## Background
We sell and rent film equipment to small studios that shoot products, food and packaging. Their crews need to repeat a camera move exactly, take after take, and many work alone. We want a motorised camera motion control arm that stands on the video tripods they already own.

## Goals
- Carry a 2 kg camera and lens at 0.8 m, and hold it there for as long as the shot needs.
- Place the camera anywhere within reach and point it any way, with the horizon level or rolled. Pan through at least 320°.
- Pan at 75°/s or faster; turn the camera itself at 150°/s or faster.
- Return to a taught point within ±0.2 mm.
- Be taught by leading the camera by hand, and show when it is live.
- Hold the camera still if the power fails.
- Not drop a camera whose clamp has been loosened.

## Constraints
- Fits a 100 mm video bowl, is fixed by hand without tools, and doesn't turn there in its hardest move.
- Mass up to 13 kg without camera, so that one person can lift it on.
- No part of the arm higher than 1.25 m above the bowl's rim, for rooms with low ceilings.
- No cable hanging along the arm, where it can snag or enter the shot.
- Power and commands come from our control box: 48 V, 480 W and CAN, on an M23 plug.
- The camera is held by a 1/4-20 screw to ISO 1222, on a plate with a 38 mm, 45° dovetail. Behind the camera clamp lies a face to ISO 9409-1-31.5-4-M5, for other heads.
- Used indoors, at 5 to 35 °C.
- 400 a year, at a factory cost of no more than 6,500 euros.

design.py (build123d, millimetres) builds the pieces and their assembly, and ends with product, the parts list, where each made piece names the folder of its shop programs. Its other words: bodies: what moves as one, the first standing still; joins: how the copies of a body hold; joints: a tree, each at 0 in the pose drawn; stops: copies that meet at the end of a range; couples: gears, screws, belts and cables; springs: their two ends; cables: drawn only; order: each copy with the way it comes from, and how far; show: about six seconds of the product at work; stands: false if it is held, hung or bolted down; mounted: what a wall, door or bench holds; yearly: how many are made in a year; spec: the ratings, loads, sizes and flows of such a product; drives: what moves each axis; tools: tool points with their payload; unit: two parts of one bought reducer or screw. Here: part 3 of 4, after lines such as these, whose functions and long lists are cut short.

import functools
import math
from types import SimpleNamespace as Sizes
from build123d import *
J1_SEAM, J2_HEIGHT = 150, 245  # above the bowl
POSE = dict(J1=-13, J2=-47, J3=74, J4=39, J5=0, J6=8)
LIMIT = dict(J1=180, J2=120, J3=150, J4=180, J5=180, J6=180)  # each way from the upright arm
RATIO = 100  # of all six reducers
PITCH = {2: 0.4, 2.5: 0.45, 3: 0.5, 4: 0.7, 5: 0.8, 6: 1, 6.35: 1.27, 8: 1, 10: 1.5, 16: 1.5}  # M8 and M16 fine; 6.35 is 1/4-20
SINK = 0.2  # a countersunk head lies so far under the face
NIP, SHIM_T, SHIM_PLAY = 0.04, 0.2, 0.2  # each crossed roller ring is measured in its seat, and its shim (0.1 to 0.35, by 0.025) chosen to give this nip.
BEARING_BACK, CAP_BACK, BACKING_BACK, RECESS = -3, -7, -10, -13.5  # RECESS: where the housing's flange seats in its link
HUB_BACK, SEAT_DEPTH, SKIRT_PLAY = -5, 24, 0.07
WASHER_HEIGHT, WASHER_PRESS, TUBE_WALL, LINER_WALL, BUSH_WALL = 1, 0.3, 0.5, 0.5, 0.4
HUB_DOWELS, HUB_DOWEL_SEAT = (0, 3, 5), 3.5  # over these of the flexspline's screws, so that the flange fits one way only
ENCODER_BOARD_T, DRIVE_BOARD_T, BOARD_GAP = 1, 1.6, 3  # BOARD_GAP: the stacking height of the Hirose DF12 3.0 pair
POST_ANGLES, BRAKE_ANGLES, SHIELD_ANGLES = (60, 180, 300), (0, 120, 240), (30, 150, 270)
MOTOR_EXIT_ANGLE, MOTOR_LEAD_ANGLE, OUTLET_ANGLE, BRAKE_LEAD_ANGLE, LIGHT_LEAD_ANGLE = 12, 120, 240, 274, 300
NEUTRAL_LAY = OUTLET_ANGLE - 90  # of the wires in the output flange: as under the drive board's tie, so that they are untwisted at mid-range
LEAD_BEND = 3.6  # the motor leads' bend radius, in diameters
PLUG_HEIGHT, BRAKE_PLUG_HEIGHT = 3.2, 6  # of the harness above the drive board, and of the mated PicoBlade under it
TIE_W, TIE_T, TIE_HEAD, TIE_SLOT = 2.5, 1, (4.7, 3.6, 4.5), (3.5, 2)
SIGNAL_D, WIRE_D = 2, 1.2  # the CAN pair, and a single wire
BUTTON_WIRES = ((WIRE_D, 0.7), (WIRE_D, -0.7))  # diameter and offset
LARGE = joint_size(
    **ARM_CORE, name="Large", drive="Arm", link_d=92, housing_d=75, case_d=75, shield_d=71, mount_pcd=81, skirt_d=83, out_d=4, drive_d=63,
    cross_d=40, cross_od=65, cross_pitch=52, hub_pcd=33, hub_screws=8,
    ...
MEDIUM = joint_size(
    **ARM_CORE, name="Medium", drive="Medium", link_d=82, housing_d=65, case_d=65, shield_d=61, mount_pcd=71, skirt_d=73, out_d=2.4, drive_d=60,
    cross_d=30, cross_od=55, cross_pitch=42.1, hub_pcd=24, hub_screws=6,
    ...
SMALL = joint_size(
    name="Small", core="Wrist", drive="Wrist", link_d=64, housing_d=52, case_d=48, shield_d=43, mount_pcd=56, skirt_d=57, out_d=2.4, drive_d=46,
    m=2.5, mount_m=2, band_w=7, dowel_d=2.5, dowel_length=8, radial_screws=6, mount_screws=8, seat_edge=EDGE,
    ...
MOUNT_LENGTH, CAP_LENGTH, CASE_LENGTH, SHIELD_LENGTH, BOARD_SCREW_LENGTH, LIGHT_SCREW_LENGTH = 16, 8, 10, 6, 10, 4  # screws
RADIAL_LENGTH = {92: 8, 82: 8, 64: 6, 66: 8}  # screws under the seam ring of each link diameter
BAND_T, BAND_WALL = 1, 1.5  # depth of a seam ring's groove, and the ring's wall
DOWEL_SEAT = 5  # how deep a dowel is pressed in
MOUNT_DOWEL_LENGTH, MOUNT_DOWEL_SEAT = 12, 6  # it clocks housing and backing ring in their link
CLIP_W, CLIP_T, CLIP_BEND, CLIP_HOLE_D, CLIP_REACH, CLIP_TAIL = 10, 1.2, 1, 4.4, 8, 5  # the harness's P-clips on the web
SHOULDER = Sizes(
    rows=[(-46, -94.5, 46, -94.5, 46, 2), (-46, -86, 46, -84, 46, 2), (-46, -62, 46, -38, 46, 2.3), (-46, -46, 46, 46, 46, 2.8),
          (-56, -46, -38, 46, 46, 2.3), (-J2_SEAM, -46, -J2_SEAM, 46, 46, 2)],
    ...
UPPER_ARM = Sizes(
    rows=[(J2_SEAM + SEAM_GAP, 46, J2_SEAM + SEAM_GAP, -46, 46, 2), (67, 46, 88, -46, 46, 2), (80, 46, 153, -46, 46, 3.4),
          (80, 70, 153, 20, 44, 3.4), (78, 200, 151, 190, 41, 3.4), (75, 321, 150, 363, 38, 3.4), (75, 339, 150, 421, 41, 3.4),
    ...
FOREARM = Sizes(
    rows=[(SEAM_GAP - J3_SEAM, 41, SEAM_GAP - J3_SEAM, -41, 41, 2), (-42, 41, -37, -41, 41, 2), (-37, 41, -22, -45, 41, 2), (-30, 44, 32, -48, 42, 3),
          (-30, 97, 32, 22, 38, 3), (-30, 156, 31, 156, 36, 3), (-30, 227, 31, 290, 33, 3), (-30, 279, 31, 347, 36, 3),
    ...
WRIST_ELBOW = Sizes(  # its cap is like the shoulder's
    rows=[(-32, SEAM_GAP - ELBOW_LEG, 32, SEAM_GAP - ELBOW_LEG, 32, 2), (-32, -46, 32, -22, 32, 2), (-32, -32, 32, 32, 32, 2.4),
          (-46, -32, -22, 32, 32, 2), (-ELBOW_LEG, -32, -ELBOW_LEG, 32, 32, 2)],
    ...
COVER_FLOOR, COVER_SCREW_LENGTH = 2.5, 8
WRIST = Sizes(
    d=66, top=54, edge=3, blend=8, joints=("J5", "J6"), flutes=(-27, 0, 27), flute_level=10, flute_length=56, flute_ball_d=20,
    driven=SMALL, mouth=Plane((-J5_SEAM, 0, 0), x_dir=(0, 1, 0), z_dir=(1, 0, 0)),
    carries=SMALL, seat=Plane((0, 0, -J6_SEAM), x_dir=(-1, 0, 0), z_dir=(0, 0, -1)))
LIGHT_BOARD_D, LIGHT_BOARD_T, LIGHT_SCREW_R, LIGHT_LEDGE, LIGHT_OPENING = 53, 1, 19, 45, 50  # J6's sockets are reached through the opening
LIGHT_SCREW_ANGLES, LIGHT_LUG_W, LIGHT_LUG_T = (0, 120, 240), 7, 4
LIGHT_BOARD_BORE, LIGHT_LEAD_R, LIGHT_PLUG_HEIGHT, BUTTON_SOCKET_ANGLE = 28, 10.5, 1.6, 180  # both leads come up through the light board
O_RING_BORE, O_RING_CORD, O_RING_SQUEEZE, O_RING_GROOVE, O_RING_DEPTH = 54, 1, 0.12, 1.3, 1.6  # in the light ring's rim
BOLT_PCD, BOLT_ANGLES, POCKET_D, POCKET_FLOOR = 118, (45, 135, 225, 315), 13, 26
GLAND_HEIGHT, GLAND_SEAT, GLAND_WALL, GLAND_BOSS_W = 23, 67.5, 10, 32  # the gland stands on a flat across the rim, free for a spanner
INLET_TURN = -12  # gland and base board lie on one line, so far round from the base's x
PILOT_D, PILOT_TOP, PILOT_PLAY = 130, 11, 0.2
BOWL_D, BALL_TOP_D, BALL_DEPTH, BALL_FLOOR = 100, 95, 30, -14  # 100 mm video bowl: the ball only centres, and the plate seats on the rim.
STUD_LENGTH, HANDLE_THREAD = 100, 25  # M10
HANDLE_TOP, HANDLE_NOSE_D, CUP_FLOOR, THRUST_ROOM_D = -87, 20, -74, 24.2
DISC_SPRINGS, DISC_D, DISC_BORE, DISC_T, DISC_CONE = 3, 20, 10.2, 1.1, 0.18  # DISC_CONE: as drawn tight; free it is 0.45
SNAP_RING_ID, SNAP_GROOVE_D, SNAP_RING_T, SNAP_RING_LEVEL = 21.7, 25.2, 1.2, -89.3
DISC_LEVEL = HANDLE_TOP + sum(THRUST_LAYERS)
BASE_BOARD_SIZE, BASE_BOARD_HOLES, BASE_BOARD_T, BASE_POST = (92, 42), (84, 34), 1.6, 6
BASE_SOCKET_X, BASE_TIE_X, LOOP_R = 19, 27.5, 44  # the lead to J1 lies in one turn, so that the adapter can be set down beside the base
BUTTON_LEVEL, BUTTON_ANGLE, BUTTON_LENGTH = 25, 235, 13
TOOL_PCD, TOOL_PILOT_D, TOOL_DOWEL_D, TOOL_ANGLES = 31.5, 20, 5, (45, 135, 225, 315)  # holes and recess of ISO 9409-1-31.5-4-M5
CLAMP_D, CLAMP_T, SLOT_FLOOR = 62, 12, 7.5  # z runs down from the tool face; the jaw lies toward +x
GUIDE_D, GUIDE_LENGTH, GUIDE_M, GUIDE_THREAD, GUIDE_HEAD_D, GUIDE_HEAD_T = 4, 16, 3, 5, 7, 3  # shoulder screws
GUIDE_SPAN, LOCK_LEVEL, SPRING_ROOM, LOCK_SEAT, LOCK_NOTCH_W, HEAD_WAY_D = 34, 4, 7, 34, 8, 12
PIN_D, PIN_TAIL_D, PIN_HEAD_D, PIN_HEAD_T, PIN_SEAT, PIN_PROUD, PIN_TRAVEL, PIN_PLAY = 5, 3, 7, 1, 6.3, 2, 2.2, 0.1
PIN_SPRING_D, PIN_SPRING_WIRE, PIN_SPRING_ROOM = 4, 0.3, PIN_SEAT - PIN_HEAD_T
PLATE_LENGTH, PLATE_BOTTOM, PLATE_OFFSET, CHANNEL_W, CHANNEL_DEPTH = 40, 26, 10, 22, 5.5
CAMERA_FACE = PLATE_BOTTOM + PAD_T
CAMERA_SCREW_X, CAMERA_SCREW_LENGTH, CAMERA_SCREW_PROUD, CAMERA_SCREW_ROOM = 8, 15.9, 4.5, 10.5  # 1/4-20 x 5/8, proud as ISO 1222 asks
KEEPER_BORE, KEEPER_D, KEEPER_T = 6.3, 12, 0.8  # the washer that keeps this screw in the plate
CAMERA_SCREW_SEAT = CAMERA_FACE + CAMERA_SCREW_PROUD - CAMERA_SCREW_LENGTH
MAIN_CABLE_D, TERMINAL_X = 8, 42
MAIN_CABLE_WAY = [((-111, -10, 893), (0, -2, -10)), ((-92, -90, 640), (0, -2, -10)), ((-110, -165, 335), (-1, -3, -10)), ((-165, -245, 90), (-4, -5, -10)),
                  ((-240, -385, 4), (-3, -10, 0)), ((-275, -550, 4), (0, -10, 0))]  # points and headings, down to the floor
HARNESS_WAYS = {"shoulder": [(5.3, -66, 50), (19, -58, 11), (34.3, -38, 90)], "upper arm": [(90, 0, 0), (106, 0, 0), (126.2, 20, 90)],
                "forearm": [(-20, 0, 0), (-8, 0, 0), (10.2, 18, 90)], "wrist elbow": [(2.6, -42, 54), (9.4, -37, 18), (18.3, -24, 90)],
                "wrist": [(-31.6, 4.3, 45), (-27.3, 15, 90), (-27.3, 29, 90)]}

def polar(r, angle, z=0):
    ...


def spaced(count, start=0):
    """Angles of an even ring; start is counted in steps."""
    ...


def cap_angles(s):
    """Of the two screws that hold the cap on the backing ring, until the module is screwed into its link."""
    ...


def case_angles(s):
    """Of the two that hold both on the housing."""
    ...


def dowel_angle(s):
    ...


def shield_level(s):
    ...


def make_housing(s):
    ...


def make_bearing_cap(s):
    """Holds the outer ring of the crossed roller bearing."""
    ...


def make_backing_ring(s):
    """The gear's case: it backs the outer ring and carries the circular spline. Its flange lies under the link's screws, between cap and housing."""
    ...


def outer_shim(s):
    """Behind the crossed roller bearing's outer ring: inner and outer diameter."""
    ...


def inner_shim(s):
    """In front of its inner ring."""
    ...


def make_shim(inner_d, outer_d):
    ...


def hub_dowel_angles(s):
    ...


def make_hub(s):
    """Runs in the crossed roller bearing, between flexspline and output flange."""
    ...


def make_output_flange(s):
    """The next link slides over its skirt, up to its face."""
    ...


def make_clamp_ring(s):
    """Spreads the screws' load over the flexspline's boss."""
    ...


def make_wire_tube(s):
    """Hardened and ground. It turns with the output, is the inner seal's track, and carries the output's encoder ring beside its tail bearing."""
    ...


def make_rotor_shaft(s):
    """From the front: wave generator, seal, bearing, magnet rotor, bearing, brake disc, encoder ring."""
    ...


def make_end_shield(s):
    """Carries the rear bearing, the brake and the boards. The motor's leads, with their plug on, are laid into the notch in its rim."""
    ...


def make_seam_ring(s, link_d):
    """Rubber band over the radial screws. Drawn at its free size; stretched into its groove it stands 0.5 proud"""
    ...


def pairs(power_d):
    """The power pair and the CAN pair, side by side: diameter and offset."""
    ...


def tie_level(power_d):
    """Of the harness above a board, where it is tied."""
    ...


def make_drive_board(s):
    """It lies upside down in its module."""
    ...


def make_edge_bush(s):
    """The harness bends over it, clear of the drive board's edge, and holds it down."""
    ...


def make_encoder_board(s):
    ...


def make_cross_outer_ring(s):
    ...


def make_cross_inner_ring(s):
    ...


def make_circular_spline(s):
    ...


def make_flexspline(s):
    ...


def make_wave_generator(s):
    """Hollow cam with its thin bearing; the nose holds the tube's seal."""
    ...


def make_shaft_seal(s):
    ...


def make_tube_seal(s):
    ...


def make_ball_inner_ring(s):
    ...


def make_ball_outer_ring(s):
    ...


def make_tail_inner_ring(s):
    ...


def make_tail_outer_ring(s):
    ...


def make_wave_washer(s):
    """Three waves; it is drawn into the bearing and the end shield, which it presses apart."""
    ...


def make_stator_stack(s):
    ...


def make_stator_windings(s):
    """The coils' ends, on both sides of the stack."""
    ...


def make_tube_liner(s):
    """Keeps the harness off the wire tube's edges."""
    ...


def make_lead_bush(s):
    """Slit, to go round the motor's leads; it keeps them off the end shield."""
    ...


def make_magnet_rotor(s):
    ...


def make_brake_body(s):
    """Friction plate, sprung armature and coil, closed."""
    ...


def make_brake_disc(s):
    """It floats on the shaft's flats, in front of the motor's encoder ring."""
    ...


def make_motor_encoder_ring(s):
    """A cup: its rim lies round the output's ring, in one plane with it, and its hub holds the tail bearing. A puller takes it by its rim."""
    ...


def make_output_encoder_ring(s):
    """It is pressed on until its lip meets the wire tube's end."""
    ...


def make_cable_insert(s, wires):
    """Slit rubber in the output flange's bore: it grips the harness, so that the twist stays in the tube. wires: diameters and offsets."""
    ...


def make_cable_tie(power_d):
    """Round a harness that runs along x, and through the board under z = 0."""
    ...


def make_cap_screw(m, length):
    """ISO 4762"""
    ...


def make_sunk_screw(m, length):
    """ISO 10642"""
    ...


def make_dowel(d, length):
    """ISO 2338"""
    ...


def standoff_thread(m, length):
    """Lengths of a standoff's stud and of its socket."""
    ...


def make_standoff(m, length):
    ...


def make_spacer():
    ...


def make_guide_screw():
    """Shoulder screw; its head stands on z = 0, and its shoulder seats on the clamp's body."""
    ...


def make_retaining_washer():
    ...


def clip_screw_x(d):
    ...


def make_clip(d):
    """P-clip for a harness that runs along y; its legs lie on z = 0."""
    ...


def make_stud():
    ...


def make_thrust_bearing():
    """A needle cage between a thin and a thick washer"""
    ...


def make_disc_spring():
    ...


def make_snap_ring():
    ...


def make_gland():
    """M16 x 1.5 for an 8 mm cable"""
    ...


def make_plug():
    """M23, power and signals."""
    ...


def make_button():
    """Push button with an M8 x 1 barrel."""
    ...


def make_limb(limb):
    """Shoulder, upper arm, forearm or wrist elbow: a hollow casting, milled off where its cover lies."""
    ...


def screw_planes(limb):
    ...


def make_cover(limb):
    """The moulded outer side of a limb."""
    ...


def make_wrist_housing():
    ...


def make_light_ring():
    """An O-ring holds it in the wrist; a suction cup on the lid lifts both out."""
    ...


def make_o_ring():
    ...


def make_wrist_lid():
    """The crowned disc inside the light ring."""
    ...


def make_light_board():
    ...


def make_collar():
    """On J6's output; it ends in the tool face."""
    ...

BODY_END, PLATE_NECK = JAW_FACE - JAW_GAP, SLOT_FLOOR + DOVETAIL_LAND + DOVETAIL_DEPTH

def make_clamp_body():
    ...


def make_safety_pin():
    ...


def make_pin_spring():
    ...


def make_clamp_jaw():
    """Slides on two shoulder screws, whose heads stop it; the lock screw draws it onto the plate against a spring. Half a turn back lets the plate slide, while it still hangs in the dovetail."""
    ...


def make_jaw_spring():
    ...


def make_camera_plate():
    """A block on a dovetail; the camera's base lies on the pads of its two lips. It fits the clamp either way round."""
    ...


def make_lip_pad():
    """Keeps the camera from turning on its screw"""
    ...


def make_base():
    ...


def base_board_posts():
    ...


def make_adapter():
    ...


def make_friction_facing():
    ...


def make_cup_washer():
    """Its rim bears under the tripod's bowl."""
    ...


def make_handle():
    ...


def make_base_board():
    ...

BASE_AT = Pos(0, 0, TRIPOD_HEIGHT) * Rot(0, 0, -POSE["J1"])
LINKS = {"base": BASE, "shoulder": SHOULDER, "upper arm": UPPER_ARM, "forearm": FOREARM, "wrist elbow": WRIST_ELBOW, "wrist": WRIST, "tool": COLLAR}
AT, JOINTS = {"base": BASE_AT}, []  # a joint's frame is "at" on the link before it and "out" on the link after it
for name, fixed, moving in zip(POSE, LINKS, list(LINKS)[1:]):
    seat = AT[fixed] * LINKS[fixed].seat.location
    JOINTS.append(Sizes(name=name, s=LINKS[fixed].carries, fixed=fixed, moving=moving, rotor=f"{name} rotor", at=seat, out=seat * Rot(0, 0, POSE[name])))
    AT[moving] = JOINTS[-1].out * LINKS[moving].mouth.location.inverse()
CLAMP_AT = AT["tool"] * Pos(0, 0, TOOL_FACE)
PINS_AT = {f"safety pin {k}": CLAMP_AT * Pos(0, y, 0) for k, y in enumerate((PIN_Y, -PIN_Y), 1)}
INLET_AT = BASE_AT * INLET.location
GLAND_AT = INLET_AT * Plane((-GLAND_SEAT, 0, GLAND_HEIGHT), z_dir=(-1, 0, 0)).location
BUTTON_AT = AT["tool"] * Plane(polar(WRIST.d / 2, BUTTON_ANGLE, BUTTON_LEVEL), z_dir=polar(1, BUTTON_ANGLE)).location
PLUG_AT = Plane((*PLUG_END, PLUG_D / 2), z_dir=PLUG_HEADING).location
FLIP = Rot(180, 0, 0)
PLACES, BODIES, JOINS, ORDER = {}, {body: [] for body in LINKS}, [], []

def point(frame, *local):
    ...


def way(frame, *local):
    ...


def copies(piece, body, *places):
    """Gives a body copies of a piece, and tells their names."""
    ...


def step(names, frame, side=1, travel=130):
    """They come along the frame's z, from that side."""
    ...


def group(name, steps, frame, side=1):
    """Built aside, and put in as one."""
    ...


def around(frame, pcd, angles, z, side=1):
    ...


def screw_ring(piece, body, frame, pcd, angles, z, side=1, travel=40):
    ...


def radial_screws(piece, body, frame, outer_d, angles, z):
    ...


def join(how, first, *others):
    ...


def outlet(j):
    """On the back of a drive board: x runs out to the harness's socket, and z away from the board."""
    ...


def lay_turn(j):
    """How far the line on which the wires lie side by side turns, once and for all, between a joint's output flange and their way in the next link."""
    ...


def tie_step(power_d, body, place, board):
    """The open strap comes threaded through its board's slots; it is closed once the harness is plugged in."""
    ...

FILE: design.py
def module_steps(j):
    """One joint module. The motor is built with its cam on, and the gear aside, where flexspline and circular spline mesh in view. The cam enters them last,
    while the free rotor is turned by its tail; an even drag proves the mesh. Brake, encoder rings and boards follow. No press bears on the flexspline.
    For service both encoder rings pull off, and then the brake comes out behind and the gear in front."""
    s, at, out = j.s, j.at, j.out
    fixed = lambda piece, z=0: copies(piece, j.fixed, at * Pos(0, 0, z))
    rotor = lambda piece, z=0: copies(piece, j.rotor, at * Pos(0, 0, z))
    output = lambda piece, z=0: copies(piece, j.moving, out * Pos(0, 0, z))
    front_ball, rear_ball = s.ball_front - s.ball_w, s.rear_ball_front - s.ball_w
    j.housing, shield, shaft = fixed(f"{s.name} housing"), fixed(f"{s.name} end shield"), rotor(f"{s.name} rotor shaft")
    j.stator, windings, j.magnets = fixed(f"{s.name} stator"), fixed(f"{s.name} stator windings"), rotor(f"{s.name} magnet rotor")
    front_outer, rear_outer = (fixed(f"{s.core} bearing outer ring", z) for z in (front_ball, rear_ball))
    front_inner, rear_inner = (rotor(f"{s.core} bearing inner ring", z) for z in (front_ball, rear_ball))
    tail_outer, tail_inner = rotor(f"{s.drive} tail bearing outer ring", s.tail_back), output(f"{s.drive} tail bearing inner ring", s.tail_back)
    seal, tube_seal = fixed(f"{s.core} shaft seal", s.seal_front - s.seal_w), rotor(f"{s.drive} tube seal", s.spline_front + 0.5)
    brake, disc = fixed(f"{s.core} brake"), rotor(f"{s.core} brake disc")
    j.cam, j.cup, hub, tube = rotor(f"{s.name} wave generator"), output(f"{s.name} flexspline"), output(f"{s.name} hub"), output(f"{s.drive} wire tube")
    cross_outer, cross_inner = fixed(f"{s.name} crossed roller outer ring"), output(f"{s.name} crossed roller inner ring")
    motor_ring, output_ring = rotor(f"{s.drive} motor encoder ring"), output(f"{s.drive} output encoder ring")
    bush, liner = copies(f"{s.core} lead bush", j.fixed, at * Rot(0, 0, MOTOR_EXIT_ANGLE) * Pos(s.lead_r, 0, 0)), output(f"{s.drive} tube liner")
    dowels = copies(f"Dowel {s.pin_d}x{s.dowel_length}", j.moving, *around(out, s.pin_pcd, hub_dowel_angles(s), s.hub_front - NIP - HUB_DOWEL_SEAT))
    cap, backing = fixed(f"{s.name} bearing cap"), fixed(f"{s.name} backing ring")
    j.board, edge_bush = copies(f"{s.drive} drive board", j.fixed, at * Pos(0, 0, s.drive_front) * FLIP), fixed(f"{s.core} edge bush")
    join("glue", shield, bush)
    join("glue", j.housing, j.stator)
    join("press", j.housing, seal, front_outer)  # the bearing, like the cam, is pressed with retaining compound, against the cam's thrust
    join("press", cap, backing)
    join("glue", shaft, j.magnets, motor_ring)
    join("press", shaft, front_inner, rear_inner, j.cam)
    join("press", motor_ring, tail_outer)
    join("press", j.cam, tube_seal)
    join("press", hub, cross_inner, tube, *[[dowel] for dowel in dowels])
    join("glue", hub, j.cup)  # retaining compound: the screws' friction alone would slip at the peak torque
    join("glue", tube, liner)
    join("press", tube, output_ring)
    join("press", j.board, edge_bush)
    cup_head = HUB_BACK - s.boss_t - s.clamp_t
    return [
        {"put": j.housing},
        step(front_outer + front_inner, at, -1),
        step(j.stator + windings, at, -1),
        *group(f"{j.name} shaft", [{"put": shaft}, step(j.magnets, at), step(rear_outer + rear_inner, at, -1)], at, -1),
        step(seal, at),
        step(fixed(f"{s.core} wave washer", rear_ball - WASHER_HEIGHT), at, -1),
        step(shield, at, -1),
        step(bush, at, -1, 20),
        *radial_screws(f"Countersunk screw M2x{SHIELD_LENGTH}", j.fixed, at, s.case_d, SHIELD_ANGLES, shield_level(s)),
        step(j.cam, at),  # the shaft's tail stands on the anvil
        step(tube_seal, at),
        *group(f"{j.name} gear", [
            {"put": hub}, step(cross_outer + cross_inner, at), step(tube, at, -1), step(dowels, at, 1, 20), step(liner, at, -1),
            step(j.cup, at, -1), step(output(f"{s.name} clamp ring"), at, -1),
            screw_ring(f"Cap screw M{s.cup_m}x{s.cup_length}", j.moving, out, s.cup_pcd, spaced(s.hub_screws, 0.5), cup_head, -1),
            step(cap, at), step(fixed(f"{s.name} outer shim", BEARING_BACK - SHIM_T), at, -1), step(backing, at, -1),
            screw_ring(f"Cap screw M2x{CAP_LENGTH}", j.fixed, at, s.mount_pcd, cap_angles(s), BEARING_BACK),
            step(fixed(f"{s.name} circular spline"), at, -1),
            screw_ring(f"Cap screw M{s.spline_m}x{s.spline_length}", j.fixed, at, s.spline_pcd, spaced(s.spline_screws, 0.5), s.spline_back, -1)], at),
        screw_ring(f"Cap screw M2x{CASE_LENGTH}", j.fixed, at, s.mount_pcd, case_angles(s), BEARING_BACK),
        step(brake + disc, at, -1),
        screw_ring(f"Cap screw M2x{s.brake_length}", j.fixed, at, s.brake_pcd, BRAKE_ANGLES, s.brake_back + 2, -1),
        *group(f"{j.name} motor ring", [{"put": motor_ring}, step(tail_outer + tail_inner, at, -1)], at, -1),
        step(output_ring, at, -1),  # the hub's face stands on the anvil
        screw_ring(f"Standoff M2x{s.post_length:g}", j.fixed, at, s.post_pcd, POST_ANGLES, s.shield_back, -1),
        step(fixed(f"{s.core} encoder board", s.encoder_front - ENCODER_BOARD_T), at, -1),
        screw_ring("Spacer", j.fixed, at, s.post_pcd, POST_ANGLES, s.encoder_front - ENCODER_BOARD_T, -1),
        *group(f"{j.name} drive", [{"put": j.board}, step(edge_bush, at, -1, 20)], at, -1),  # the motor is plugged in first, with the board held clear
        screw_ring(f"Cap screw M2x{BOARD_SCREW_LENGTH}", j.fixed, at, s.post_pcd, POST_ANGLES, s.drive_back, -1)]


def seat_steps(j, before):
    """The module goes into the link before it, and takes its output flange. The finished harness is drawn through the tube, plugs edgewise,
    and with the joint at mid-range it is gripped, plugged in, and only then tied."""
    s = j.s
    module = group(f"{j.name} module", module_steps(j), j.at)
    flange = copies(f"{s.name} output flange", j.moving, j.out)
    seat_pin = copies(f"Dowel {s.mount_m}x{MOUNT_DOWEL_LENGTH}", j.fixed, *around(j.at, s.mount_pcd, [dowel_angle(s)], RECESS - MOUNT_DOWEL_SEAT))
    flange_pin = copies(f"Dowel {s.dowel_d}x{s.dowel_length}", j.moving, j.out * Pos(s.dowel_r, 0, s.output_face - DOWEL_SEAT))
    insert = copies("Button cable insert" if j.moving == "tool" else f"{s.name} cable insert", j.moving, j.out * Rot(0, 0, NEUTRAL_LAY - 90))
    join("glue" if s is SMALL else "press", before, seat_pin)
    join("press", flange, flange_pin, insert)
    return [
        step(seat_pin, j.at, 1, 30),
        *module,
        screw_ring(f"Cap screw M{s.mount_m}x{MOUNT_LENGTH}", j.fixed, j.at, s.mount_pcd, spaced(s.mount_screws), BEARING_BACK),
        step(copies(f"{s.name} inner shim", j.moving, j.out * Pos(0, 0, s.bearing_front)), j.at, 1, 30),
        step(flange, j.at, 1, 30),
        screw_ring(f"Cap screw M{s.hub_m}x{s.hub_length}", j.moving, j.out, s.hub_pcd, spaced(s.hub_screws), s.output_face),
        step(flange_pin, j.at, 1, 30),
        step(insert, j.at, 1, 20),
        tie_step(s.out_d, j.fixed, outlet(j) * Pos(s.tie_r, 0, 0), j.board)]


def link_steps(j, after, link_d):
    """The next link goes over the output flange."""
    s = j.s
    return [
        step(after, j.at, 1, 40),
        *radial_screws(f"Countersunk screw M{s.m}x{RADIAL_LENGTH[link_d]}", j.moving, j.out, link_d - 2 * BAND_T, spaced(s.radial_screws, 0.5), s.screw_level),
        {"put": copies(f"Seam ring {link_d}", j.moving, j.out), "in_place": "opened"}]  # it is stretched over the link


def clip_steps(body):
    limb = LINKS[body]
    places = [AT[body] * Plane((limb.split, 0, z), x_dir=(0, 1, 0), z_dir=(1, 0, 0)).location for z in limb.clips]
    return [step(copies(f"Cable clip {limb.clip_d}", body, *places), places[0], 1, 20),
            step(copies("Cap screw M4x8", body, *[place * Pos(clip_screw_x(limb.clip_d), 0, 2 * CLIP_T) for place in places]), places[0], 1, 20)]


def cover_steps(piece, body):
    limb = LINKS[body]
    places = [AT[body] * plane.offset(COVER_FLOOR).location for plane in screw_planes(limb)]
    return [step(copies(piece, body, AT[body]), places[0], 1, 60), step(copies(f"Cap screw M{limb.m}x{COVER_SCREW_LENGTH}", body, *places), places[0], 1, 50)]


def light_steps(housing):
    at = AT["wrist"]
    light, lid = copies("Light ring", "wrist", at), copies("Wrist lid", "wrist", at)
    o_ring = copies("O-ring", "wrist", at * Pos(0, 0, WRIST.top - O_RING_DEPTH))
    join("glue", light, lid)
    join("press", o_ring, light, housing)
    return [step(copies("Light board", "wrist", at * Pos(0, 0, LIGHT_LEDGE)), at, 1, 30),
            screw_ring(f"Cap screw M2x{LIGHT_SCREW_LENGTH}", "wrist", at, 2 * LIGHT_SCREW_R, LIGHT_SCREW_ANGLES, LIGHT_LEDGE + LIGHT_BOARD_T),
            *group("light", [{"put": light}, step(lid, at, 1, 20), {"put": o_ring, "in_place": "opened"}], at)]  # the O-ring is stretched on


def clamp_steps(collar):
    at, sideways = CLAMP_AT, CLAMP_AT * Plane.YZ.location
    one = lambda piece, place=at: copies(piece, "tool", place)
    body, jaw, plate = one("Clamp body"), one("Clamp jaw"), one("Camera plate")
    tool_pin = one(f"Dowel {TOOL_DOWEL_D}x8", at * Pos(-TOOL_PCD / 2, 0, -DOWEL_SEAT))
    pins, springs = [copies("Safety pin", name, place)[0] for name, place in PINS_AT.items()], copies("Pin spring", "tool", *PINS_AT.values())
    guides = [one("Guide screw", sideways * Pos(side * GUIDE_SPAN / 2, LOCK_LEVEL, BODY_END + GUIDE_LENGTH)) for side in (1, -1)]
    pads = [one("Lip pad", at * Pos(PLATE_OFFSET, side * (PLATE_LENGTH + CHANNEL_W) / 4, PLATE_BOTTOM)) for side in (1, -1)]
    camera_screw = one("Inch cap screw", at * Pos(CAMERA_SCREW_X, 0, CAMERA_SCREW_SEAT) * FLIP)
    keeper = one("Retaining washer", at * Pos(CAMERA_SCREW_X, 0, PLATE_BOTTOM - CHANNEL_DEPTH))
    join("press", camera_screw, keeper)
    join("press", collar, tool_pin)
    join("glue", plate, *pads)
    join("clamp", jaw, plate)
    return [step(one("Button", BUTTON_AT), BUTTON_AT, 1, 25), step(tool_pin, at, 1, 20),
            *group("clamp", [{"put": body}, step(pins, at, -1, 20), step(springs, at, -1, 20)], at),
            screw_ring("Countersunk screw M5x16", "tool", at, TOOL_PCD, TOOL_ANGLES, SLOT_FLOOR - SINK),
            step(one("Jaw spring", sideways * Pos(0, LOCK_LEVEL, BODY_END)), sideways, 1, 25), step(jaw, sideways, 1, 30),
            step(guides[0] + guides[1], sideways, 1, 40),
            step(one("Cap screw M4x30", sideways * Pos(0, LOCK_LEVEL, LOCK_SEAT)), sideways, 1, 40),
            {"group": "plate", "steps": [{"put": plate}, step(pads[0] + pads[1], at, 1, 10), step(camera_screw, at, -1, 30), step(keeper, at, 1, 20)]},
            {"put": ["@plate"], "from": way(at, 0, 1, 0), "travel": CLAMP_D, "aside": {pins[0]: [PIN_TRAVEL * v for v in way(at, 0, 0, -1)]}}]


def foot_steps():
    """The adapter, with its stud and the base's board; the tie-down goes on under the bowl."""
    at, board_level = BASE_AT, PILOT_TOP + BASE_POST
    adapter, stud, facing = copies("Adapter", "base", at), copies("Stud", "base", at * Pos(0, 0, BALL_FLOOR)), copies("Friction facing", "base", at)
    board = copies("Base board", "base", INLET_AT * Pos(0, 0, board_level))
    posts = lambda piece, z: step(copies(piece, "base", *[INLET_AT * Pos(x, y, z) for x, y in base_board_posts()]), at, 1, 20)
    cup, snap_ring = copies("Cup washer", "base", at), copies("Snap ring", "base", at * Pos(0, 0, SNAP_RING_LEVEL))
    join("glue", adapter, facing)
    join("snap", cup, snap_ring)
    tie_down = [{"put": cup}, *[step(copies("Disc spring", "base", at * Pos(0, 0, DISC_LEVEL + k * DISC_T)), at, -1, 30) for k in reversed(range(DISC_SPRINGS))],
                step(copies("Thrust bearing", "base", at * Pos(0, 0, HANDLE_TOP)), at, -1, 30), step(snap_ring, at, -1, 30)]
    steps = [{"put": adapter}, step(facing, at, -1, 40), step(stud, at, -1, 30), posts(f"Standoff M3x{BASE_POST}", PILOT_TOP), step(board, at, 1, 20),
             posts("Cap screw M3x5", board_level + BASE_BOARD_T), tie_step(LARGE.in_d, "base", INLET_AT * Pos(BASE_TIE_X, 0, board_level + BASE_BOARD_T), board)]
    return [*group("adapter", steps, at, -1), screw_ring("Cap screw M6x25", "base", at, BOLT_PCD, BOLT_ANGLES, POCKET_FLOOR, travel=150),
            *group("cup", tie_down, at, -1), step(copies("Handle", "base", at), at, -1, 60)]


HOUSINGS = [copies(piece, body, AT[body]) for piece, body in zip(("Base", "Shoulder", "Upper arm", "Forearm", "Wrist elbow", "Wrist housing", "Collar"), LINKS)]
ORDER += [{"put": HOUSINGS[0]}, step(copies("Cable gland", "base", GLAND_AT), GLAND_AT, 1, 30)]
for joint, before, after in zip(JOINTS, HOUSINGS, HOUSINGS[1:]):
    ORDER += seat_steps(joint, before)
    if joint.fixed == "base":
        ORDER += foot_steps()  # once J1's drive is plugged in from below
    ORDER += link_steps(joint, after, WRIST.d if joint.moving == "tool" else joint.s.link_d)
ORDER += clip_steps("upper arm") + clip_steps("forearm")
for cover, body in (("Shoulder cap", "shoulder"), ("Upper arm cover", "upper arm"), ("Forearm cover", "forearm"), ("Elbow cap", "wrist elbow")):
    ORDER += cover_steps(cover, body)
ORDER += light_steps(HOUSINGS[5]) + clamp_steps(HOUSINGS[6]) + [step(copies("Plug", "base", PLUG_AT), PLUG_AT)]


def placed(part, piece):
    return [place * part for place in PLACES[piece]]


if __name__ == "__main__":
    assembly = Compound(children=[
        *placed(make_base(), "Base"),  # Base
        *placed(make_adapter(), "Adapter"),  # Adapter
        *placed(make_friction_facing(), "Friction facing"),  # Friction facing
        *placed(make_cup_washer(), "Cup washer"),  # Cup washer
        *placed(make_disc_spring(), "Disc spring"),  # Disc spring
        *placed(make_thrust_bearing(), "Thrust bearing"),  # Thrust bearing
        *placed(make_snap_ring(), "Snap ring"),  # Snap ring
        *placed(make_handle(), "Handle"),  # Handle
        *placed(make_base_board(), "Base board"),  # Base board
        *placed(make_stud(), "Stud"),  # Stud
        *placed(make_gland(), "Cable gland"),  # Cable gland
        *placed(make_plug(), "Plug"),  # Plug
        *placed(make_limb(SHOULDER), "Shoulder"),  # Shoulder
        *placed(make_cover(SHOULDER), "Shoulder cap"),  # Shoulder cap
        *placed(make_limb(UPPER_ARM), "Upper arm"),  # Upper arm
        *placed(make_cover(UPPER_ARM), "Upper arm cover"),  # Upper arm cover
        *placed(make_limb(FOREARM), "Forearm"),  # Forearm
        *placed(make_cover(FOREARM), "Forearm cover"),  # Forearm cover
        *placed(make_limb(WRIST_ELBOW), "Wrist elbow"),  # Wrist elbow
        *placed(make_cover(WRIST_ELBOW), "Elbow cap"),  # Elbow cap

        *placed(make_wrist_housing(), "Wrist housing"),  # Wrist housing
        *placed(make_light_board(), "Light board"),  # Light board
        *placed(make_light_ring(), "Light ring"),  # Light ring
        *placed(make_o_ring(), "O-ring"),  # O-ring
        *placed(make_wrist_lid(), "Wrist lid"),  # Wrist lid
        *placed(make_collar(), "Collar"),  # Collar
        *placed(make_button(), "Button"),  # Button
        *placed(make_clamp_body(), "Clamp body"),  # Clamp body
        *placed(make_clamp_jaw(), "Clamp jaw"),  # Clamp jaw
        *placed(make_jaw_spring(), "Jaw spring"),  # Jaw spring
        *placed(make_guide_screw(), "Guide screw"),  # Guide screw
        *placed(make_camera_plate(), "Camera plate"),  # Camera plate
        *placed(make_lip_pad(), "Lip pad"),  # Lip pad
        *placed(make_safety_pin(), "Safety pin"),  # Safety pin
        *placed(make_pin_spring(), "Pin spring"),  # Pin spring
        *placed(make_cap_screw(6.35, CAMERA_SCREW_LENGTH), "Inch cap screw"),  # Inch cap screw
        *placed(make_retaining_washer(), "Retaining washer"),  # Retaining washer
        *placed(make_seam_ring(LARGE, LARGE.link_d), "Seam ring 92"),  # Seam ring 92
        *placed(make_seam_ring(MEDIUM, MEDIUM.link_d), "Seam ring 82"),  # Seam ring 82
        *placed(make_seam_ring(SMALL, SMALL.link_d), "Seam ring 64"),  # Seam ring 64
        *placed(make_seam_ring(SMALL, WRIST.d), "Seam ring 66"),  # Seam ring 66
        *placed(make_housing(LARGE), "Large housing"),  # Large housing
        *placed(make_bearing_cap(LARGE), "Large bearing cap"),  # Large bearing cap
        *placed(make_backing_ring(LARGE), "Large backing ring"),  # Large backing ring
        *placed(make_shim(*outer_shim(LARGE)), "Large outer shim"),  # Large outer shim
        *placed(make_shim(*inner_shim(LARGE)), "Large inner shim"),  # Large inner shim
        *placed(make_hub(LARGE), "Large hub"),  # Large hub
        *placed(make_output_flange(LARGE), "Large output flange"),  # Large output flange
        *placed(make_clamp_ring(LARGE), "Large clamp ring"),  # Large clamp ring
        *placed(make_rotor_shaft(LARGE), "Large rotor shaft"),  # Large rotor shaft
        *placed(make_end_shield(LARGE), "Large end shield"),  # Large end shield
        *placed(make_cross_outer_ring(LARGE), "Large crossed roller outer ring"),  # Large crossed roller outer ring
        *placed(make_cross_inner_ring(LARGE), "Large crossed roller inner ring"),  # Large crossed roller inner ring
        *placed(make_circular_spline(LARGE), "Large circular spline"),  # Large circular spline
        *placed(make_flexspline(LARGE), "Large flexspline"),  # Large flexspline
        *placed(make_wave_generator(LARGE), "Large wave generator"),  # Large wave generator
        *placed(make_stator_stack(LARGE), "Large stator"),  # Large stator
        *placed(make_stator_windings(LARGE), "Large stator windings"),  # Large stator windings
        *placed(make_magnet_rotor(LARGE), "Large magnet rotor"),  # Large magnet rotor
        *placed(make_cable_insert(LARGE, pairs(LARGE.out_d)), "Large cable insert"),  # Large cable insert
        *placed(make_housing(MEDIUM), "Medium housing"),  # Medium housing
        *placed(make_bearing_cap(MEDIUM), "Medium bearing cap"),  # Medium bearing cap
        *placed(make_backing_ring(MEDIUM), "Medium backing ring"),  # Medium backing ring
        *placed(make_shim(*outer_shim(MEDIUM)), "Medium outer shim"),  # Medium outer shim
        *placed(make_shim(*inner_shim(MEDIUM)), "Medium inner shim"),  # Medium inner shim
        *placed(make_hub(MEDIUM), "Medium hub"),  # Medium hub
        *placed(make_output_flange(MEDIUM), "Medium output flange"),  # Medium output flange
        *placed(make_clamp_ring(MEDIUM), "Medium clamp ring"),  # Medium clamp ring
        *placed(make_rotor_shaft(MEDIUM), "Medium rotor shaft"),  # Medium rotor shaft
        *placed(make_end_shield(MEDIUM), "Medium end shield"),  # Medium end shield
        *placed(make_cross_outer_ring(MEDIUM), "Medium crossed roller outer ring"),  # Medium crossed roller outer ring
        *placed(make_cross_inner_ring(MEDIUM), "Medium crossed roller inner ring"),  # Medium crossed roller inner ring
        *placed(make_circular_spline(MEDIUM), "Medium circular spline"),  # Medium circular spline
        *placed(make_flexspline(MEDIUM), "Medium flexspline"),  # Medium flexspline
        *placed(make_wave_generator(MEDIUM), "Medium wave generator"),  # Medium wave generator
        *placed(make_stator_stack(MEDIUM), "Medium stator"),  # Medium stator
        *placed(make_stator_windings(MEDIUM), "Medium stator windings"),  # Medium stator windings
        *placed(make_magnet_rotor(MEDIUM), "Medium magnet rotor"),  # Medium magnet rotor
        *placed(make_cable_insert(MEDIUM, pairs(MEDIUM.out_d)), "Medium cable insert"),  # Medium cable insert
        *placed(make_drive_board(MEDIUM), "Medium drive board"),  # Medium drive board
        *placed(make_wire_tube(MEDIUM), "Medium wire tube"),  # Medium wire tube
        *placed(make_tube_liner(MEDIUM), "Medium tube liner"),  # Medium tube liner
        *placed(make_tube_seal(MEDIUM), "Medium tube seal"),  # Medium tube seal
        *placed(make_motor_encoder_ring(MEDIUM), "Medium motor encoder ring"),  # Medium motor encoder ring
        *placed(make_output_encoder_ring(MEDIUM), "Medium output encoder ring"),  # Medium output encoder ring
        *placed(make_tail_outer_ring(MEDIUM), "Medium tail bearing outer ring"),  # Medium tail bearing outer ring
        *placed(make_tail_inner_ring(MEDIUM), "Medium tail bearing inner ring"),  # Medium tail bearing inner ring
        *placed(make_housing(SMALL), "Small housing"),  # Small housing
        *placed(make_bearing_cap(SMALL), "Small bearing cap"),  # Small bearing cap
        *placed(make_backing_ring(SMALL), "Small backing ring"),  # Small backing ring
        *placed(make_shim(*outer_shim(SMALL)), "Small outer shim"),  # Small outer shim
        *placed(make_shim(*inner_shim(SMALL)), "Small inner shim"),  # Small inner shim
        *placed(make_hub(SMALL), "Small hub"),  # Small hub
        *placed(make_output_flange(SMALL), "Small output flange"),  # Small output flange
        *placed(make_clamp_ring(SMALL), "Small clamp ring"),  # Small clamp ring
        *placed(make_rotor_shaft(SMALL), "Small rotor shaft"),  # Small rotor shaft
        *placed(make_end_shield(SMALL), "Small end shield"),  # Small end shield
        *placed(make_cross_outer_ring(SMALL), "Small crossed roller outer ring"),  # Small crossed roller outer ring
        *placed(make_cross_inner_ring(SMALL), "Small crossed roller inner ring"),  # Small crossed roller inner ring
        *placed(make_circular_spline(SMALL), "Small circular spline"),  # Small circular spline
        *placed(make_flexspline(SMALL), "Small flexspline"),  # Small flexspline
        *placed(make_wave_generator(SMALL), "Small wave generator"),  # Small wave generator
        *placed(make_stator_stack(SMALL), "Small stator"),  # Small stator
        *placed(make_stator_windings(SMALL), "Small stator windings"),  # Small stator windings
        *placed(make_magnet_rotor(SMALL), "Small magnet rotor"),  # Small magnet rotor
        *placed(make_cable_insert(SMALL, pairs(SMALL.out_d)), "Small cable insert"),  # Small cable insert
        *placed(make_cable_insert(SMALL, BUTTON_WIRES), "Button cable insert"),  # Button cable insert
        *placed(make_wire_tube(LARGE), "Arm wire tube"),  # Arm wire tube
        *placed(make_tube_liner(LARGE), "Arm tube liner"),  # Arm tube liner
        *placed(make_lead_bush(LARGE), "Arm lead bush"),  # Arm lead bush
        *placed(make_drive_board(LARGE), "Arm drive board"),  # Arm drive board
        *placed(make_encoder_board(LARGE), "Arm encoder board"),  # Arm encoder board
        *placed(make_ball_outer_ring(LARGE), "Arm bearing outer ring"),  # Arm bearing outer ring
        *placed(make_ball_inner_ring(LARGE), "Arm bearing inner ring"),  # Arm bearing inner ring
        *placed(make_wave_washer(LARGE), "Arm wave washer"),  # Arm wave washer
        *placed(make_shaft_seal(LARGE), "Arm shaft seal"),  # Arm shaft seal
        *placed(make_tube_seal(LARGE), "Arm tube seal"),  # Arm tube seal
        *placed(make_brake_body(LARGE), "Arm brake"),  # Arm brake
        *placed(make_brake_disc(LARGE), "Arm brake disc"),  # Arm brake disc
        *placed(make_motor_encoder_ring(LARGE), "Arm motor encoder ring"),  # Arm motor encoder ring
        *placed(make_output_encoder_ring(LARGE), "Arm output encoder ring"),  # Arm output encoder ring
        *placed(make_tail_outer_ring(LARGE), "Arm tail bearing outer ring"),  # Arm tail bearing outer ring
        *placed(make_tail_inner_ring(LARGE), "Arm tail bearing inner ring"),  # Arm tail bearing inner ring
        *placed(make_edge_bush(LARGE), "Arm edge bush"),  # Arm edge bush
        *placed(make_cable_tie(LARGE.out_d), "Arm cable tie"),  # Arm cable tie
        *placed(make_wire_tube(SMALL), "Wrist wire tube"),  # Wrist wire tube
        *placed(make_tube_liner(SMALL), "Wrist tube liner"),  # Wrist tube liner
        *placed(make_lead_bush(SMALL), "Wrist lead bush"),  # Wrist lead bush
        *placed(make_drive_board(SMALL), "Wrist drive board"),  # Wrist drive board
        *placed(make_encoder_board(SMALL), "Wrist encoder board"),  # Wrist encoder board
        *placed(make_ball_outer_ring(SMALL), "Wrist bearing outer ring"),  # Wrist bearing outer ring
        *placed(make_ball_inner_ring(SMALL), "Wrist bearing inner ring"),  # Wrist bearing inner ring
        *placed(make_wave_washer(SMALL), "Wrist wave washer"),  # Wrist wave washer
        *placed(make_shaft_seal(SMALL), "Wrist shaft seal"),  # Wrist shaft seal
        *placed(make_tube_seal(SMALL), "Wrist tube seal"),  # Wrist tube seal
        *placed(make_brake_body(SMALL), "Wrist brake"),  # Wrist brake
        *placed(make_brake_disc(SMALL), "Wrist brake disc"),  # Wrist brake disc
        *placed(make_motor_encoder_ring(SMALL), "Wrist motor encoder ring"),  # Wrist motor encoder ring
        *placed(make_output_encoder_ring(SMALL), "Wrist output encoder ring"),  # Wrist output encoder ring
        *placed(make_tail_outer_ring(SMALL), "Wrist tail bearing outer ring"),  # Wrist tail bearing outer ring
        *placed(make_tail_inner_ring(SMALL), "Wrist tail bearing inner ring"),  # Wrist tail bearing inner ring
        *placed(make_edge_bush(SMALL), "Wrist edge bush"),  # Wrist edge bush
        *placed(make_cable_tie(SMALL.out_d), "Wrist cable tie"),  # Wrist cable tie
        *placed(make_cap_screw(2, 4), "Cap screw M2x4"),  # Cap screw M2x4
        *placed(make_cap_screw(2, 8), "Cap screw M2x8"),  # Cap screw M2x8
        *placed(make_cap_screw(2, 10), "Cap screw M2x10"),  # Cap screw M2x10
        *placed(make_cap_screw(2, 12), "Cap screw M2x12"),  # Cap screw M2x12
        *placed(make_cap_screw(2, 14), "Cap screw M2x14"),  # Cap screw M2x14
        *placed(make_cap_screw(2, 16), "Cap screw M2x16"),  # Cap screw M2x16
        *placed(make_cap_screw(2.5, 8), "Cap screw M2.5x8"),  # Cap screw M2.5x8
        *placed(make_cap_screw(2.5, 10), "Cap screw M2.5x10"),  # Cap screw M2.5x10
        *placed(make_cap_screw(3, 5), "Cap screw M3x5"),  # Cap screw M3x5
        *placed(make_cap_screw(3, 10), "Cap screw M3x10"),  # Cap screw M3x10
        *placed(make_cap_screw(3, 12), "Cap screw M3x12"),  # Cap screw M3x12
        *placed(make_cap_screw(3, 16), "Cap screw M3x16"),  # Cap screw M3x16
        *placed(make_cap_screw(4, 8), "Cap screw M4x8"),  # Cap screw M4x8
        *placed(make_cap_screw(4, 12), "Cap screw M4x12"),  # Cap screw M4x12
        *placed(make_cap_screw(4, 30), "Cap screw M4x30"),  # Cap screw M4x30
        *placed(make_cap_screw(6, 25), "Cap screw M6x25"),  # Cap screw M6x25
        *placed(make_sunk_screw(2, 6), "Countersunk screw M2x6"),  # Countersunk screw M2x6
        *placed(make_sunk_screw(2.5, 6), "Countersunk screw M2.5x6"),  # Countersunk screw M2.5x6
        *placed(make_sunk_screw(2.5, 8), "Countersunk screw M2.5x8"),  # Countersunk screw M2.5x8
        *placed(make_sunk_screw(3, 8), "Countersunk screw M3x8"),  # Countersunk screw M3x8
        *placed(make_sunk_screw(5, 16), "Countersunk screw M5x16"),  # Countersunk screw M5x16
        *placed(make_clip(UPPER_ARM.clip_d), "Cable clip 6"),  # Cable clip 6
        *placed(make_clip(FOREARM.clip_d), "Cable clip 4"),  # Cable clip 4
        *placed(make_spacer(), "Spacer"),  # Spacer
        *placed(make_standoff(2, 14), "Standoff M2x14"),  # Standoff M2x14
        *placed(make_standoff(2, 16), "Standoff M2x16"),  # Standoff M2x16
        *placed(make_standoff(3, 6), "Standoff M3x6"),  # Standoff M3x6
        *placed(make_dowel(2, 12), "Dowel 2x12"),  # Dowel 2x12
        *placed(make_dowel(2.5, 8), "Dowel 2.5x8"),  # Dowel 2.5x8
        *placed(make_dowel(3, 8), "Dowel 3x8"),  # Dowel 3x8
        *placed(make_dowel(3, 12), "Dowel 3x12"),  # Dowel 3x12
        *placed(make_dowel(4, 8), "Dowel 4x8"),  # Dowel 4x8
        *placed(make_dowel(5, 8), "Dowel 5x8"),  # Dowel 5x8
    ])


# ================================================================ the product
BLACK, ANODISED = "#1d1d20 paint", "#1b1b1d anodised aluminium"


def made(material, finish, *names, **more):
    return {name: {"folder": name.lower().replace(" ", "_"), "material": material, "finish": finish, **more} for name in names}


def bought(what, material, finish, grams, **more):
    return {"bought": what, "material": material, "finish": finish, "grams": grams, **more}


def thread(male, d, start, end):
    return {"male": male, "d": d, "pitch": PITCH[d], "from": [0, 0, start], "to": [0, 0, end]}


def cable_insert(s, wires):
    return bought(f"slit sealing insert {s.insert_d} x 5.5 for cable glands, holes {wires[0][0]} and {wires[1][0]}, nbr", "rubber", "black rubber", round(0.005 * s.insert_d**2, 1))


def size_pieces(s):
    # The cup sets are ordered with boss and cam bored out for the wire tube
    reducer = f"strain wave reducer, hollow cup set {s.gear}{', high torque' * (s is LARGE)}, {RATIO} to 1, {s.gear_torque} N m"
    motor = f"frameless torque motor {s.motor_d} x {s.stack}, bore {s.rotor_bore}, {s.motor_torque} N m, 48 V"
    roller = f"crossed roller bearing {s.cross_d} x {s.cross_od} x {s.cross_w}, split outer ring, sealed"
    return {
        **made("aluminium 6061-T6", "aluminium", *[f"{s.name} {piece}" for piece in ("housing", "bearing cap", "backing ring", "end shield")]),
        **made("aluminium 7075-T6", "aluminium", *[f"{s.name} {piece}" for piece in ("hub", "output flange")]),
        **made("stainless steel 304", "stainless steel", f"{s.name} clamp ring"),
        **made("stainless spring steel 301", "stainless steel", f"{s.name} outer shim", f"{s.name} inner shim"),
        **made("alloy steel 42CrMo4", "bright steel", f"{s.name} rotor shaft"),
        **made("FR4", "green", f"{s.drive} drive board"),
        f"{s.name} cable insert": cable_insert(s, pairs(s.out_d)),
        f"{s.name} circular spline": bought(reducer, "cast iron", "grey steel", s.grams["spline"]),
        f"{s.name} flexspline": bought(reducer, "alloy steel", "bright steel", s.grams["cup"]),
        f"{s.name} wave generator": bought(reducer, "bearing steel", "bright steel", s.grams["cam"]),
        f"{s.name} stator": bought(motor, "laminated silicon steel", "steel", s.grams["stack"]),
        f"{s.name} stator windings": bought(motor, "copper, potted", "copper", s.grams["windings"]),
        f"{s.name} magnet rotor": bought(motor, "steel ring with neodymium magnets", "nickel", s.grams["rotor"]),
        f"{s.name} crossed roller outer ring": bought(roller, "bearing steel", "bright steel", s.grams["outer"]),
        f"{s.name} crossed roller inner ring": bought(roller, "bearing steel", "bright steel", s.grams["inner"])}


def tube_pieces(s):
    """The wire tube, and what sits in it and on it."""
    grams, tail = s.grams, f"ball bearing {s.tail}-ZZ, {s.tube_d} x {s.tail_od} x {s.tail_w}"
    return {
        **made("stainless steel 420", "stainless steel", f"{s.drive} wire tube"),
        f"{s.drive} tail bearing outer ring": bought(tail, "bearing steel", "bright steel", round(0.7 * grams["tail"], 1)),
        f"{s.drive} tail bearing inner ring": bought(tail, "bearing steel", "bright steel", round(0.3 * grams["tail"], 1)),
        f"{s.drive} tube liner": bought(f"polyamide tube {s.tube_id:g} x {LINER_WALL}, cut to length", "PA12", "white plastic", round(0.14 * s.tube_d, 1)),
        f"{s.drive} tube seal": bought(f"rotary shaft seal {s.tube_d} x {s.tube_seal_od} x 3, type G, nbr", "rubber", "black rubber", s.core_grams["seal"] / 2),
        f"{s.drive} motor encoder ring": bought(f"magnetic encoder ring {s.motor_ring_d} on a steel hub, bore {s.ring_seat_d}, axial", "stainless steel 430", "black steel", grams["motor_ring"]),
        f"{s.drive} output encoder ring": bought(f"magnetic encoder ring {s.output_ring_d} on a steel hub, bore {s.tube_d}, axial", "stainless steel 430", "black steel", grams["output_ring"])}


def core_pieces(s):
    grams, brake = s.core_grams, f"thin spring-applied brake {s.brake_torque} N m, 48 V, bore {s.end_d}, {s.brake_d} x {s.brake_w}"
    return {
        **made("acetal (POM)", "white plastic", f"{s.core} edge bush"),
        f"{s.core} cable tie": bought(f"cable tie {TIE_W} x {100 if s is LARGE else 80}, nylon, 80 N", "PA66", "black plastic", 0.3, flexible=True),
        f"{s.core} lead bush": bought(f"slit cable bush for a {s.lead_hole} mm hole, silicone", "silicone", "white rubber", 0.1),
        **made("FR4", "green", f"{s.core} encoder board"),
        f"{s.core} bearing outer ring": {"bought": f"BEARING {s.ball}"},
        f"{s.core} bearing inner ring": {"bought": f"BEARING {s.ball}"},
        f"{s.core} wave washer": bought(f"wave spring washer for bearing {s.ball}", "spring steel", "bright steel", grams["washer"], flexible=True),
        f"{s.core} shaft seal": bought(f"rotary shaft seal {s.ball_d} x {s.seal_od} x {s.seal_w}, type G, nbr", "rubber", "black rubber", grams["seal"]),
        f"{s.core} brake": bought(brake, "mild steel S235", "zinc steel", grams["brake"]),
        f"{s.core} brake disc": bought(brake, "steel hub, disc with linings", "black linings", grams["disc"])}


def fasteners():
    """Screws, dowels and standoffs, by the size in their names."""
    pieces, standards = {}, {"Cap screw": "ISO4762", "Countersunk screw": "ISO10642", "Dowel": "ISO2338"}
    for name in PLACES:
        kind, _, size = name.rpartition(" ")
        if kind in standards:
            pieces[name] = {"bought": f"{standards[kind]} {size}", "finish": "blackened steel"}
        elif kind == "Standoff":
            m, length = map(int, size[1:].split("x"))
            stud, socket = standoff_thread(m, length)
            pieces[name] = bought(f"male-female hexagon standoff M{m} x {length} + {stud:g}, brass", "brass", "brass", round(0.028 * m * m * length, 1),
                                  threads=[thread(True, m, 0, -stud), thread(False, m, length, length - socket)])
    return pieces


def via(body, frame, at, heading):
    return [body, point(frame, *at), way(frame, *heading)]


def cable(d, finish, *through):
    return {"d": d, "finish": finish, "through": list(through)}


PAIR_COLOURS = ("orange plastic", "yellow plastic")


def into_drive(j, y):
    return via(j.fixed, j.at, (j.s.in_r, y, j.s.drive_back - PLUG_HEIGHT), (-1, 0, 0))


def through_tube(j, y):
    """From under the tie on a drive board, over its edge bush, to the cable insert in the output flange. It twists along the tube by the joint's angle,
    and lies there in a slack S, which has at least twice the length to spare that the twist takes up."""
    s, level = j.s, tie_level(j.s.out_d)
    start = s.drive_back - level + s.bend_r
    along = lambda share, bow: polar(y, NEUTRAL_LAY + share * POSE[j.name], start + share * (s.hub_front - start)) + polar(bow, OUTLET_ANGLE)
    return [via(j.fixed, outlet(j), (s.bend_r, y, level), (-1, 0, 0)), via(j.fixed, outlet(j), (0, y, level - s.bend_r), (0, 0, -1)),
            via(j.fixed, j.at, along(0.3, s.bow), (0, 0, 1)), via(j.moving, j.at, along(0.7, -s.bow), (0, 0, 1)),
            *[via(j.moving, j.out, polar(y, NEUTRAL_LAY, z), (0, 0, 1)) for z in (s.hub_front, s.output_face)]]


def harness(j, following):
    """From one drive, through its wire tube and the next link, to the next drive."""
    s, link, side = j.s, LINKS[j.moving], LINKS[j.moving].seat.y_dir.Y
    clips = [(link.split + CLIP_T + link.clip_d / 2, z + edge * CLIP_W / 2, 90) for z in getattr(link, "clips", ()) for edge in (-1, 1)]
    places = [(Vector(x, 0, z), polar(1, slope).rotate(Axis.X, 90)) for x, z, slope in HARNESS_WAYS[j.moving] + clips]
    lay = lambda k, heading: Vector(0, side, 0).rotate(Axis((0, 0, 0), heading), -lay_turn(j) / 2 * (k == 0))
    return [cable(d, finish, via(j.fixed, outlet(j), (s.out_r, y, tie_level(s.out_d)), (-1, 0, 0)), *through_tube(j, y),
                  *[via(j.moving, AT[j.moving], at + lay(k, heading) * y, heading) for k, (at, heading) in enumerate(places)], into_drive(following, y))
            for (d, y), finish in zip(pairs(s.out_d), PAIR_COLOURS)]


def motor_lead(j, place, pin, lane):
    """Through the end shield's notch, and in a service length round the brake and a standoff to the back of its plug.
    place: its angle in the bundle; pin: -1 to 1 along the plug; lane: how many diameters outside the plug it turns down."""
    s, down, (outward, aside, _) = j.s, (0, 0, -1), polar(0.6 * j.s.lead_d, place)
    bend, mouth, plug = LEAD_BEND * s.lead_d, s.shield_back - 0.5, s.drive_front + s.motor_plug_height
    notch, post, socket = (j.at * Rot(0, 0, angle) for angle in (MOTOR_EXIT_ANGLE, POST_ANGLES[0], MOTOR_LEAD_ANGLE))
    run = mouth - bend - s.lead_d / 2 + aside
    return [*[via(j.fixed, notch, (s.lead_r + outward, aside, z), down) for z in (s.stack_back - s.coil_end, mouth)],
            via(j.fixed, notch, (s.lead_r + outward, bend + s.lead_d / 2, run), (0, 1, 0)),
            via(j.fixed, post, (s.post_pcd / 2 + 2.4 + 0.8 * s.lead_d + outward, 0, run), (0, 1, 0)),
            via(j.fixed, socket, (s.socket_r + lane * s.lead_d, pin * s.motor_plug_pitch - bend, plug + bend), (0, 1, 0)),
            via(j.fixed, socket, (s.socket_r, pin * s.motor_plug_pitch, plug), down)]


def module_leads(j):
    """The motor's three and the brake's two, to the backs of their plugs under the drive board."""
    s, down = j.s, (0, 0, -1)
    return [*[cable(s.lead_d, "red plastic", *motor_lead(j, *phase)) for phase in ((240, -1, -1), (120, 0, 0), (0, 1, 1))],
            *[cable(WIRE_D, "blue plastic", via(j.fixed, j.at, polar(s.brake_d / 2, a, s.brake_back + 5), polar(1, a, -1)), via(j.fixed, j.at, polar(s.socket_r, a, s.drive_front + BRAKE_PLUG_HEIGHT), down))
              for a in (BRAKE_LEAD_ANGLE - 2, BRAKE_LEAD_ANGLE + 2)]]


def service_loop(y):
    """From the base board to J1's drive, once round inside the base."""
    low, high = PILOT_TOP + BASE_POST + BASE_BOARD_T + tie_level(LARGE.in_d), J1_SEAM + LARGE.drive_back - PLUG_HEIGHT
    past_tie, turn = BASE_TIE_X + TIE_W / 2, 360 - INLET_TURN
    start, end = (math.degrees(math.atan((LOOP_R**2 - x**2) / (2 * LOOP_R * x))) for x in (past_tie, LARGE.in_r))  # where its two bends run into the turn
    angles = [start + (turn - start - end) * k / 4 for k in range(5)]
    return [*[via("base", INLET_AT, (x, -y, low), (1, 0, 0)) for x in (BASE_SOCKET_X, past_tie)],
            *[via("base", INLET_AT, polar(LOOP_R + y, a, low + (high - low) * a / turn), polar(2 * math.pi * LOOP_R, a + 90, high - low)) for a in angles], into_drive(JOINTS[0], y)]


def into_light_board(angle, y):
    """Its sockets stand on top, and face its bore."""
    return via("wrist", AT["wrist"] * Rot(0, 0, angle), (LIGHT_BOARD_BORE / 2 + 1, y, LIGHT_LEDGE + LIGHT_BOARD_T + LIGHT_PLUG_HEIGHT), (1, 0, 0))


def button_wire(j, y):
    """From the light board, in a half loop under the tie on J6's drive board, then through the tube to the button."""
    s, level, loop, back = j.s, tie_level(j.s.out_d), 3.8, into_light_board(BUTTON_SOCKET_ANGLE, y)
    turn = s.tie_r
    return [[*back[:2], [-v for v in back[2]]], via("wrist", outlet(j), (turn, y, level + 2 * loop), (1, 0, 0)), via("wrist", outlet(j), (turn + loop, y, level + loop), (0, 0, -1)),
            via("wrist", outlet(j), (turn, y, level), (-1, 0, 0)), *through_tube(j, y),
            via("tool", j.out, polar(y, BUTTON_ANGLE - 90, BUTTON_LEVEL) + polar(WRIST.d / 2 - BUTTON_LENGTH, BUTTON_ANGLE), polar(1, BUTTON_ANGLE))]


def other_cables():
    last = JOINTS[-1]
    light_socket = last.at * Rot(0, 0, LIGHT_LEAD_ANGLE) * Pos(LIGHT_LEAD_R, 0, SMALL.drive_back) * FLIP
    return [
        cable(MAIN_CABLE_D, "black rubber", via("base", INLET_AT, (-TERMINAL_X, 0, GLAND_HEIGHT), (-1, 0, 0)), via("base", GLAND_AT, (0, 0, 16), (0, 0, 1)),
              *[via("base", Pos(), at, heading) for at, heading in MAIN_CABLE_WAY], via("base", PLUG_AT, (0, 0, 0), (0, 0, 1)), via("base", PLUG_AT, (0, 0, 10), (0, 0, 1))),
        *[cable(d, finish, *service_loop(y)) for (d, y), finish in zip(pairs(LARGE.in_d), PAIR_COLOURS)],
        *[cable(SIGNAL_D, "white plastic", via("wrist", light_socket, (0, y, LIGHT_PLUG_HEIGHT), (-1, 0, 0.2)), into_light_board(-LIGHT_LEAD_ANGLE, -y)) for y in (-SIGNAL_D / 2, SIGNAL_D / 2)],
        *[cable(d, "white plastic", *button_wire(last, y)) for d, y in BUTTON_WIRES]]


def camera_move(seconds, pan, lean, bend, tilt=0, roll=0, turn=0):
    """J4 undoes J2 and J3, so that the camera stays level but for its tilt."""
    return {"move": dict(J1=pan, J2=lean, J3=bend, J4=bend - lean + tilt, J5=roll, J6=turn), "seconds": seconds}


product = {
    "name": "Camera motion control arm",
    "yearly": 400,
    "pieces": {
        **made("aluminium A356", BLACK, "Base", "Shoulder", "Upper arm", "Forearm", "Wrist elbow", "Wrist housing"),
        **made("PC-ABS", "#1d1d20 plastic", "Shoulder cap", "Upper arm cover", "Forearm cover", "Elbow cap"),
        **made("aluminium 6061-T6", ANODISED, "Adapter", "Cup washer", "Handle", "Wrist lid", "Collar", "Clamp body", "Clamp jaw", "Camera plate"),
        **made("rubber NBR", "black rubber", *[f"Seam ring {d}" for d in RADIAL_LENGTH], "Friction facing", "Lip pad"),
        **made("stainless steel 303", "stainless steel", "Safety pin"),
        **made("acrylic", "#d8dce0 plastic", "Light ring"),
        **made("spring steel", "bright steel", "Jaw spring", "Pin spring"),
        **made("FR4", "green", "Base board", "Light board"),
        **size_pieces(LARGE), **size_pieces(MEDIUM), **size_pieces(SMALL), **tube_pieces(LARGE), **tube_pieces(MEDIUM), **tube_pieces(SMALL),
        **core_pieces(LARGE), **core_pieces(SMALL), **fasteners(),
        **{f"Cable clip {limb.clip_d}": bought(f"nylon P-clip for {limb.clip_d} mm, screw M4", "PA66", "black plastic", 0.6, flexible=True) for limb in (UPPER_ARM, FOREARM)},
        "Button cable insert": cable_insert(SMALL, BUTTON_WIRES),
        "Spacer": bought(f"round spacer M2 x {BOARD_GAP}, bore 2.2, outside 4, nylon", "PA66", "white plastic", 0.03),
        "Guide screw": bought(f"shoulder screw {GUIDE_D} x {GUIDE_LENGTH}, thread M{GUIDE_M} x {GUIDE_THREAD} long, hexagon socket", "alloy steel", "blackened steel", 2.7,
                              threads=[thread(True, GUIDE_M, -GUIDE_LENGTH, -GUIDE_LENGTH - GUIDE_THREAD)]),
        "Retaining washer": bought(f"self-retaining washer for a 1/4 screw, {KEEPER_D} x {KEEPER_T}, nylon", "PA66", "black plastic", 0.1, flexible=True),
        "O-ring": {"bought": f"ORING {O_RING_BORE}x{O_RING_CORD}"},
        "Stud": {"bought": f"ROD M10x{STUD_LENGTH}", "finish": "blackened steel"},
        "Thrust bearing": bought("needle thrust bearing AXK 1024 with washers AS 1024 and LS 1024", "bearing steel", "bright steel", 14),
        "Disc spring": bought(f"disc spring DIN 2093 A, {DISC_D} x {DISC_BORE} x {DISC_T}, 1520 N", "spring steel", "blackened steel", 2),
        "Snap ring": bought("snap ring SB 24, for a 24 mm bore", "spring steel", "blackened steel", 1.1, flexible=True),
        "Cable gland": bought("cable gland M16 x 1.5, long thread, cable 4.5 to 10 mm, brass, IP68", "brass", "black plastic", 18, threads=[thread(True, 16, 0, -GLAND_WALL)]),
        "Plug": bought("circular cable plug M23, 6 pins, straight, 250 V, 20 A", "zinc die casting", "black plastic", 80),
        "Button": bought("panel push button M8 x 1, momentary, 24 V 0.1 A", "aluminium", "black plastic", 3, threads=[thread(True, 8, 0, -10)]),
        "Inch cap screw": bought("socket cap screw 1/4-20 x 5/8, ASME B18.3", "stainless steel 304", "stainless steel", 6, threads=[thread(True, 6.35, 0, -CAMERA_SCREW_LENGTH)])},
    "bodies": BODIES,
    "joins": JOINS,
    "joints": [
        *[{"name": j.name, "type": "hinge", "on": j.fixed, "moves": j.moving, "at": point(j.at, 0, 0, 0), "axis": way(j.at, 0, 0, 1),
           "range": [-LIMIT[j.name] - POSE[j.name], LIMIT[j.name] - POSE[j.name]]} for j in JOINTS],
        *[{"name": j.rotor, "type": "hinge", "on": j.fixed, "moves": j.rotor, "at": point(j.at, 0, 0, j.s.stack_front), "axis": way(j.at, 0, 0, 1)} for j in JOINTS],
        *[{"name": pin, "type": "slide", "on": "tool", "moves": pin, "at": point(at, 0, 0, PIN_SEAT), "axis": way(at, 0, 0, 1), "range": [-PIN_TRAVEL, 0]} for pin, at in PINS_AT.items()]],
    "stops": [{"joint": pin, "at": at, "between": [*BODIES[pin], other]} for pin in PINS_AT for at, other in ((0, "Clamp body-1"), (-PIN_TRAVEL, "Collar-1"))],
    "springs": [{"copy": f"Pin spring-{k}", "from": ["tool", point(at, 0, 0, 0)], "to": [pin, point(at, 0, 0, PIN_SPRING_ROOM)]} for k, (pin, at) in enumerate(PINS_AT.items(), 1)],
    "couples": [{"follows": j.rotor, "drive": j.name, "ratio": -RATIO, "between": j.cam + j.cup, "unit": True} for j in JOINTS],
    "drives": [{"joint": j.name, "by": j.stator + j.magnets, "rated": j.s.rated, "peak": j.s.peak, "speed": j.s.speed, "brake": True} for j in JOINTS],
    "tools": [{"on": "Camera plate-1", "at": point(CLAMP_AT, 0, 0, CAMERA_FACE), "payload_kg": 2}],
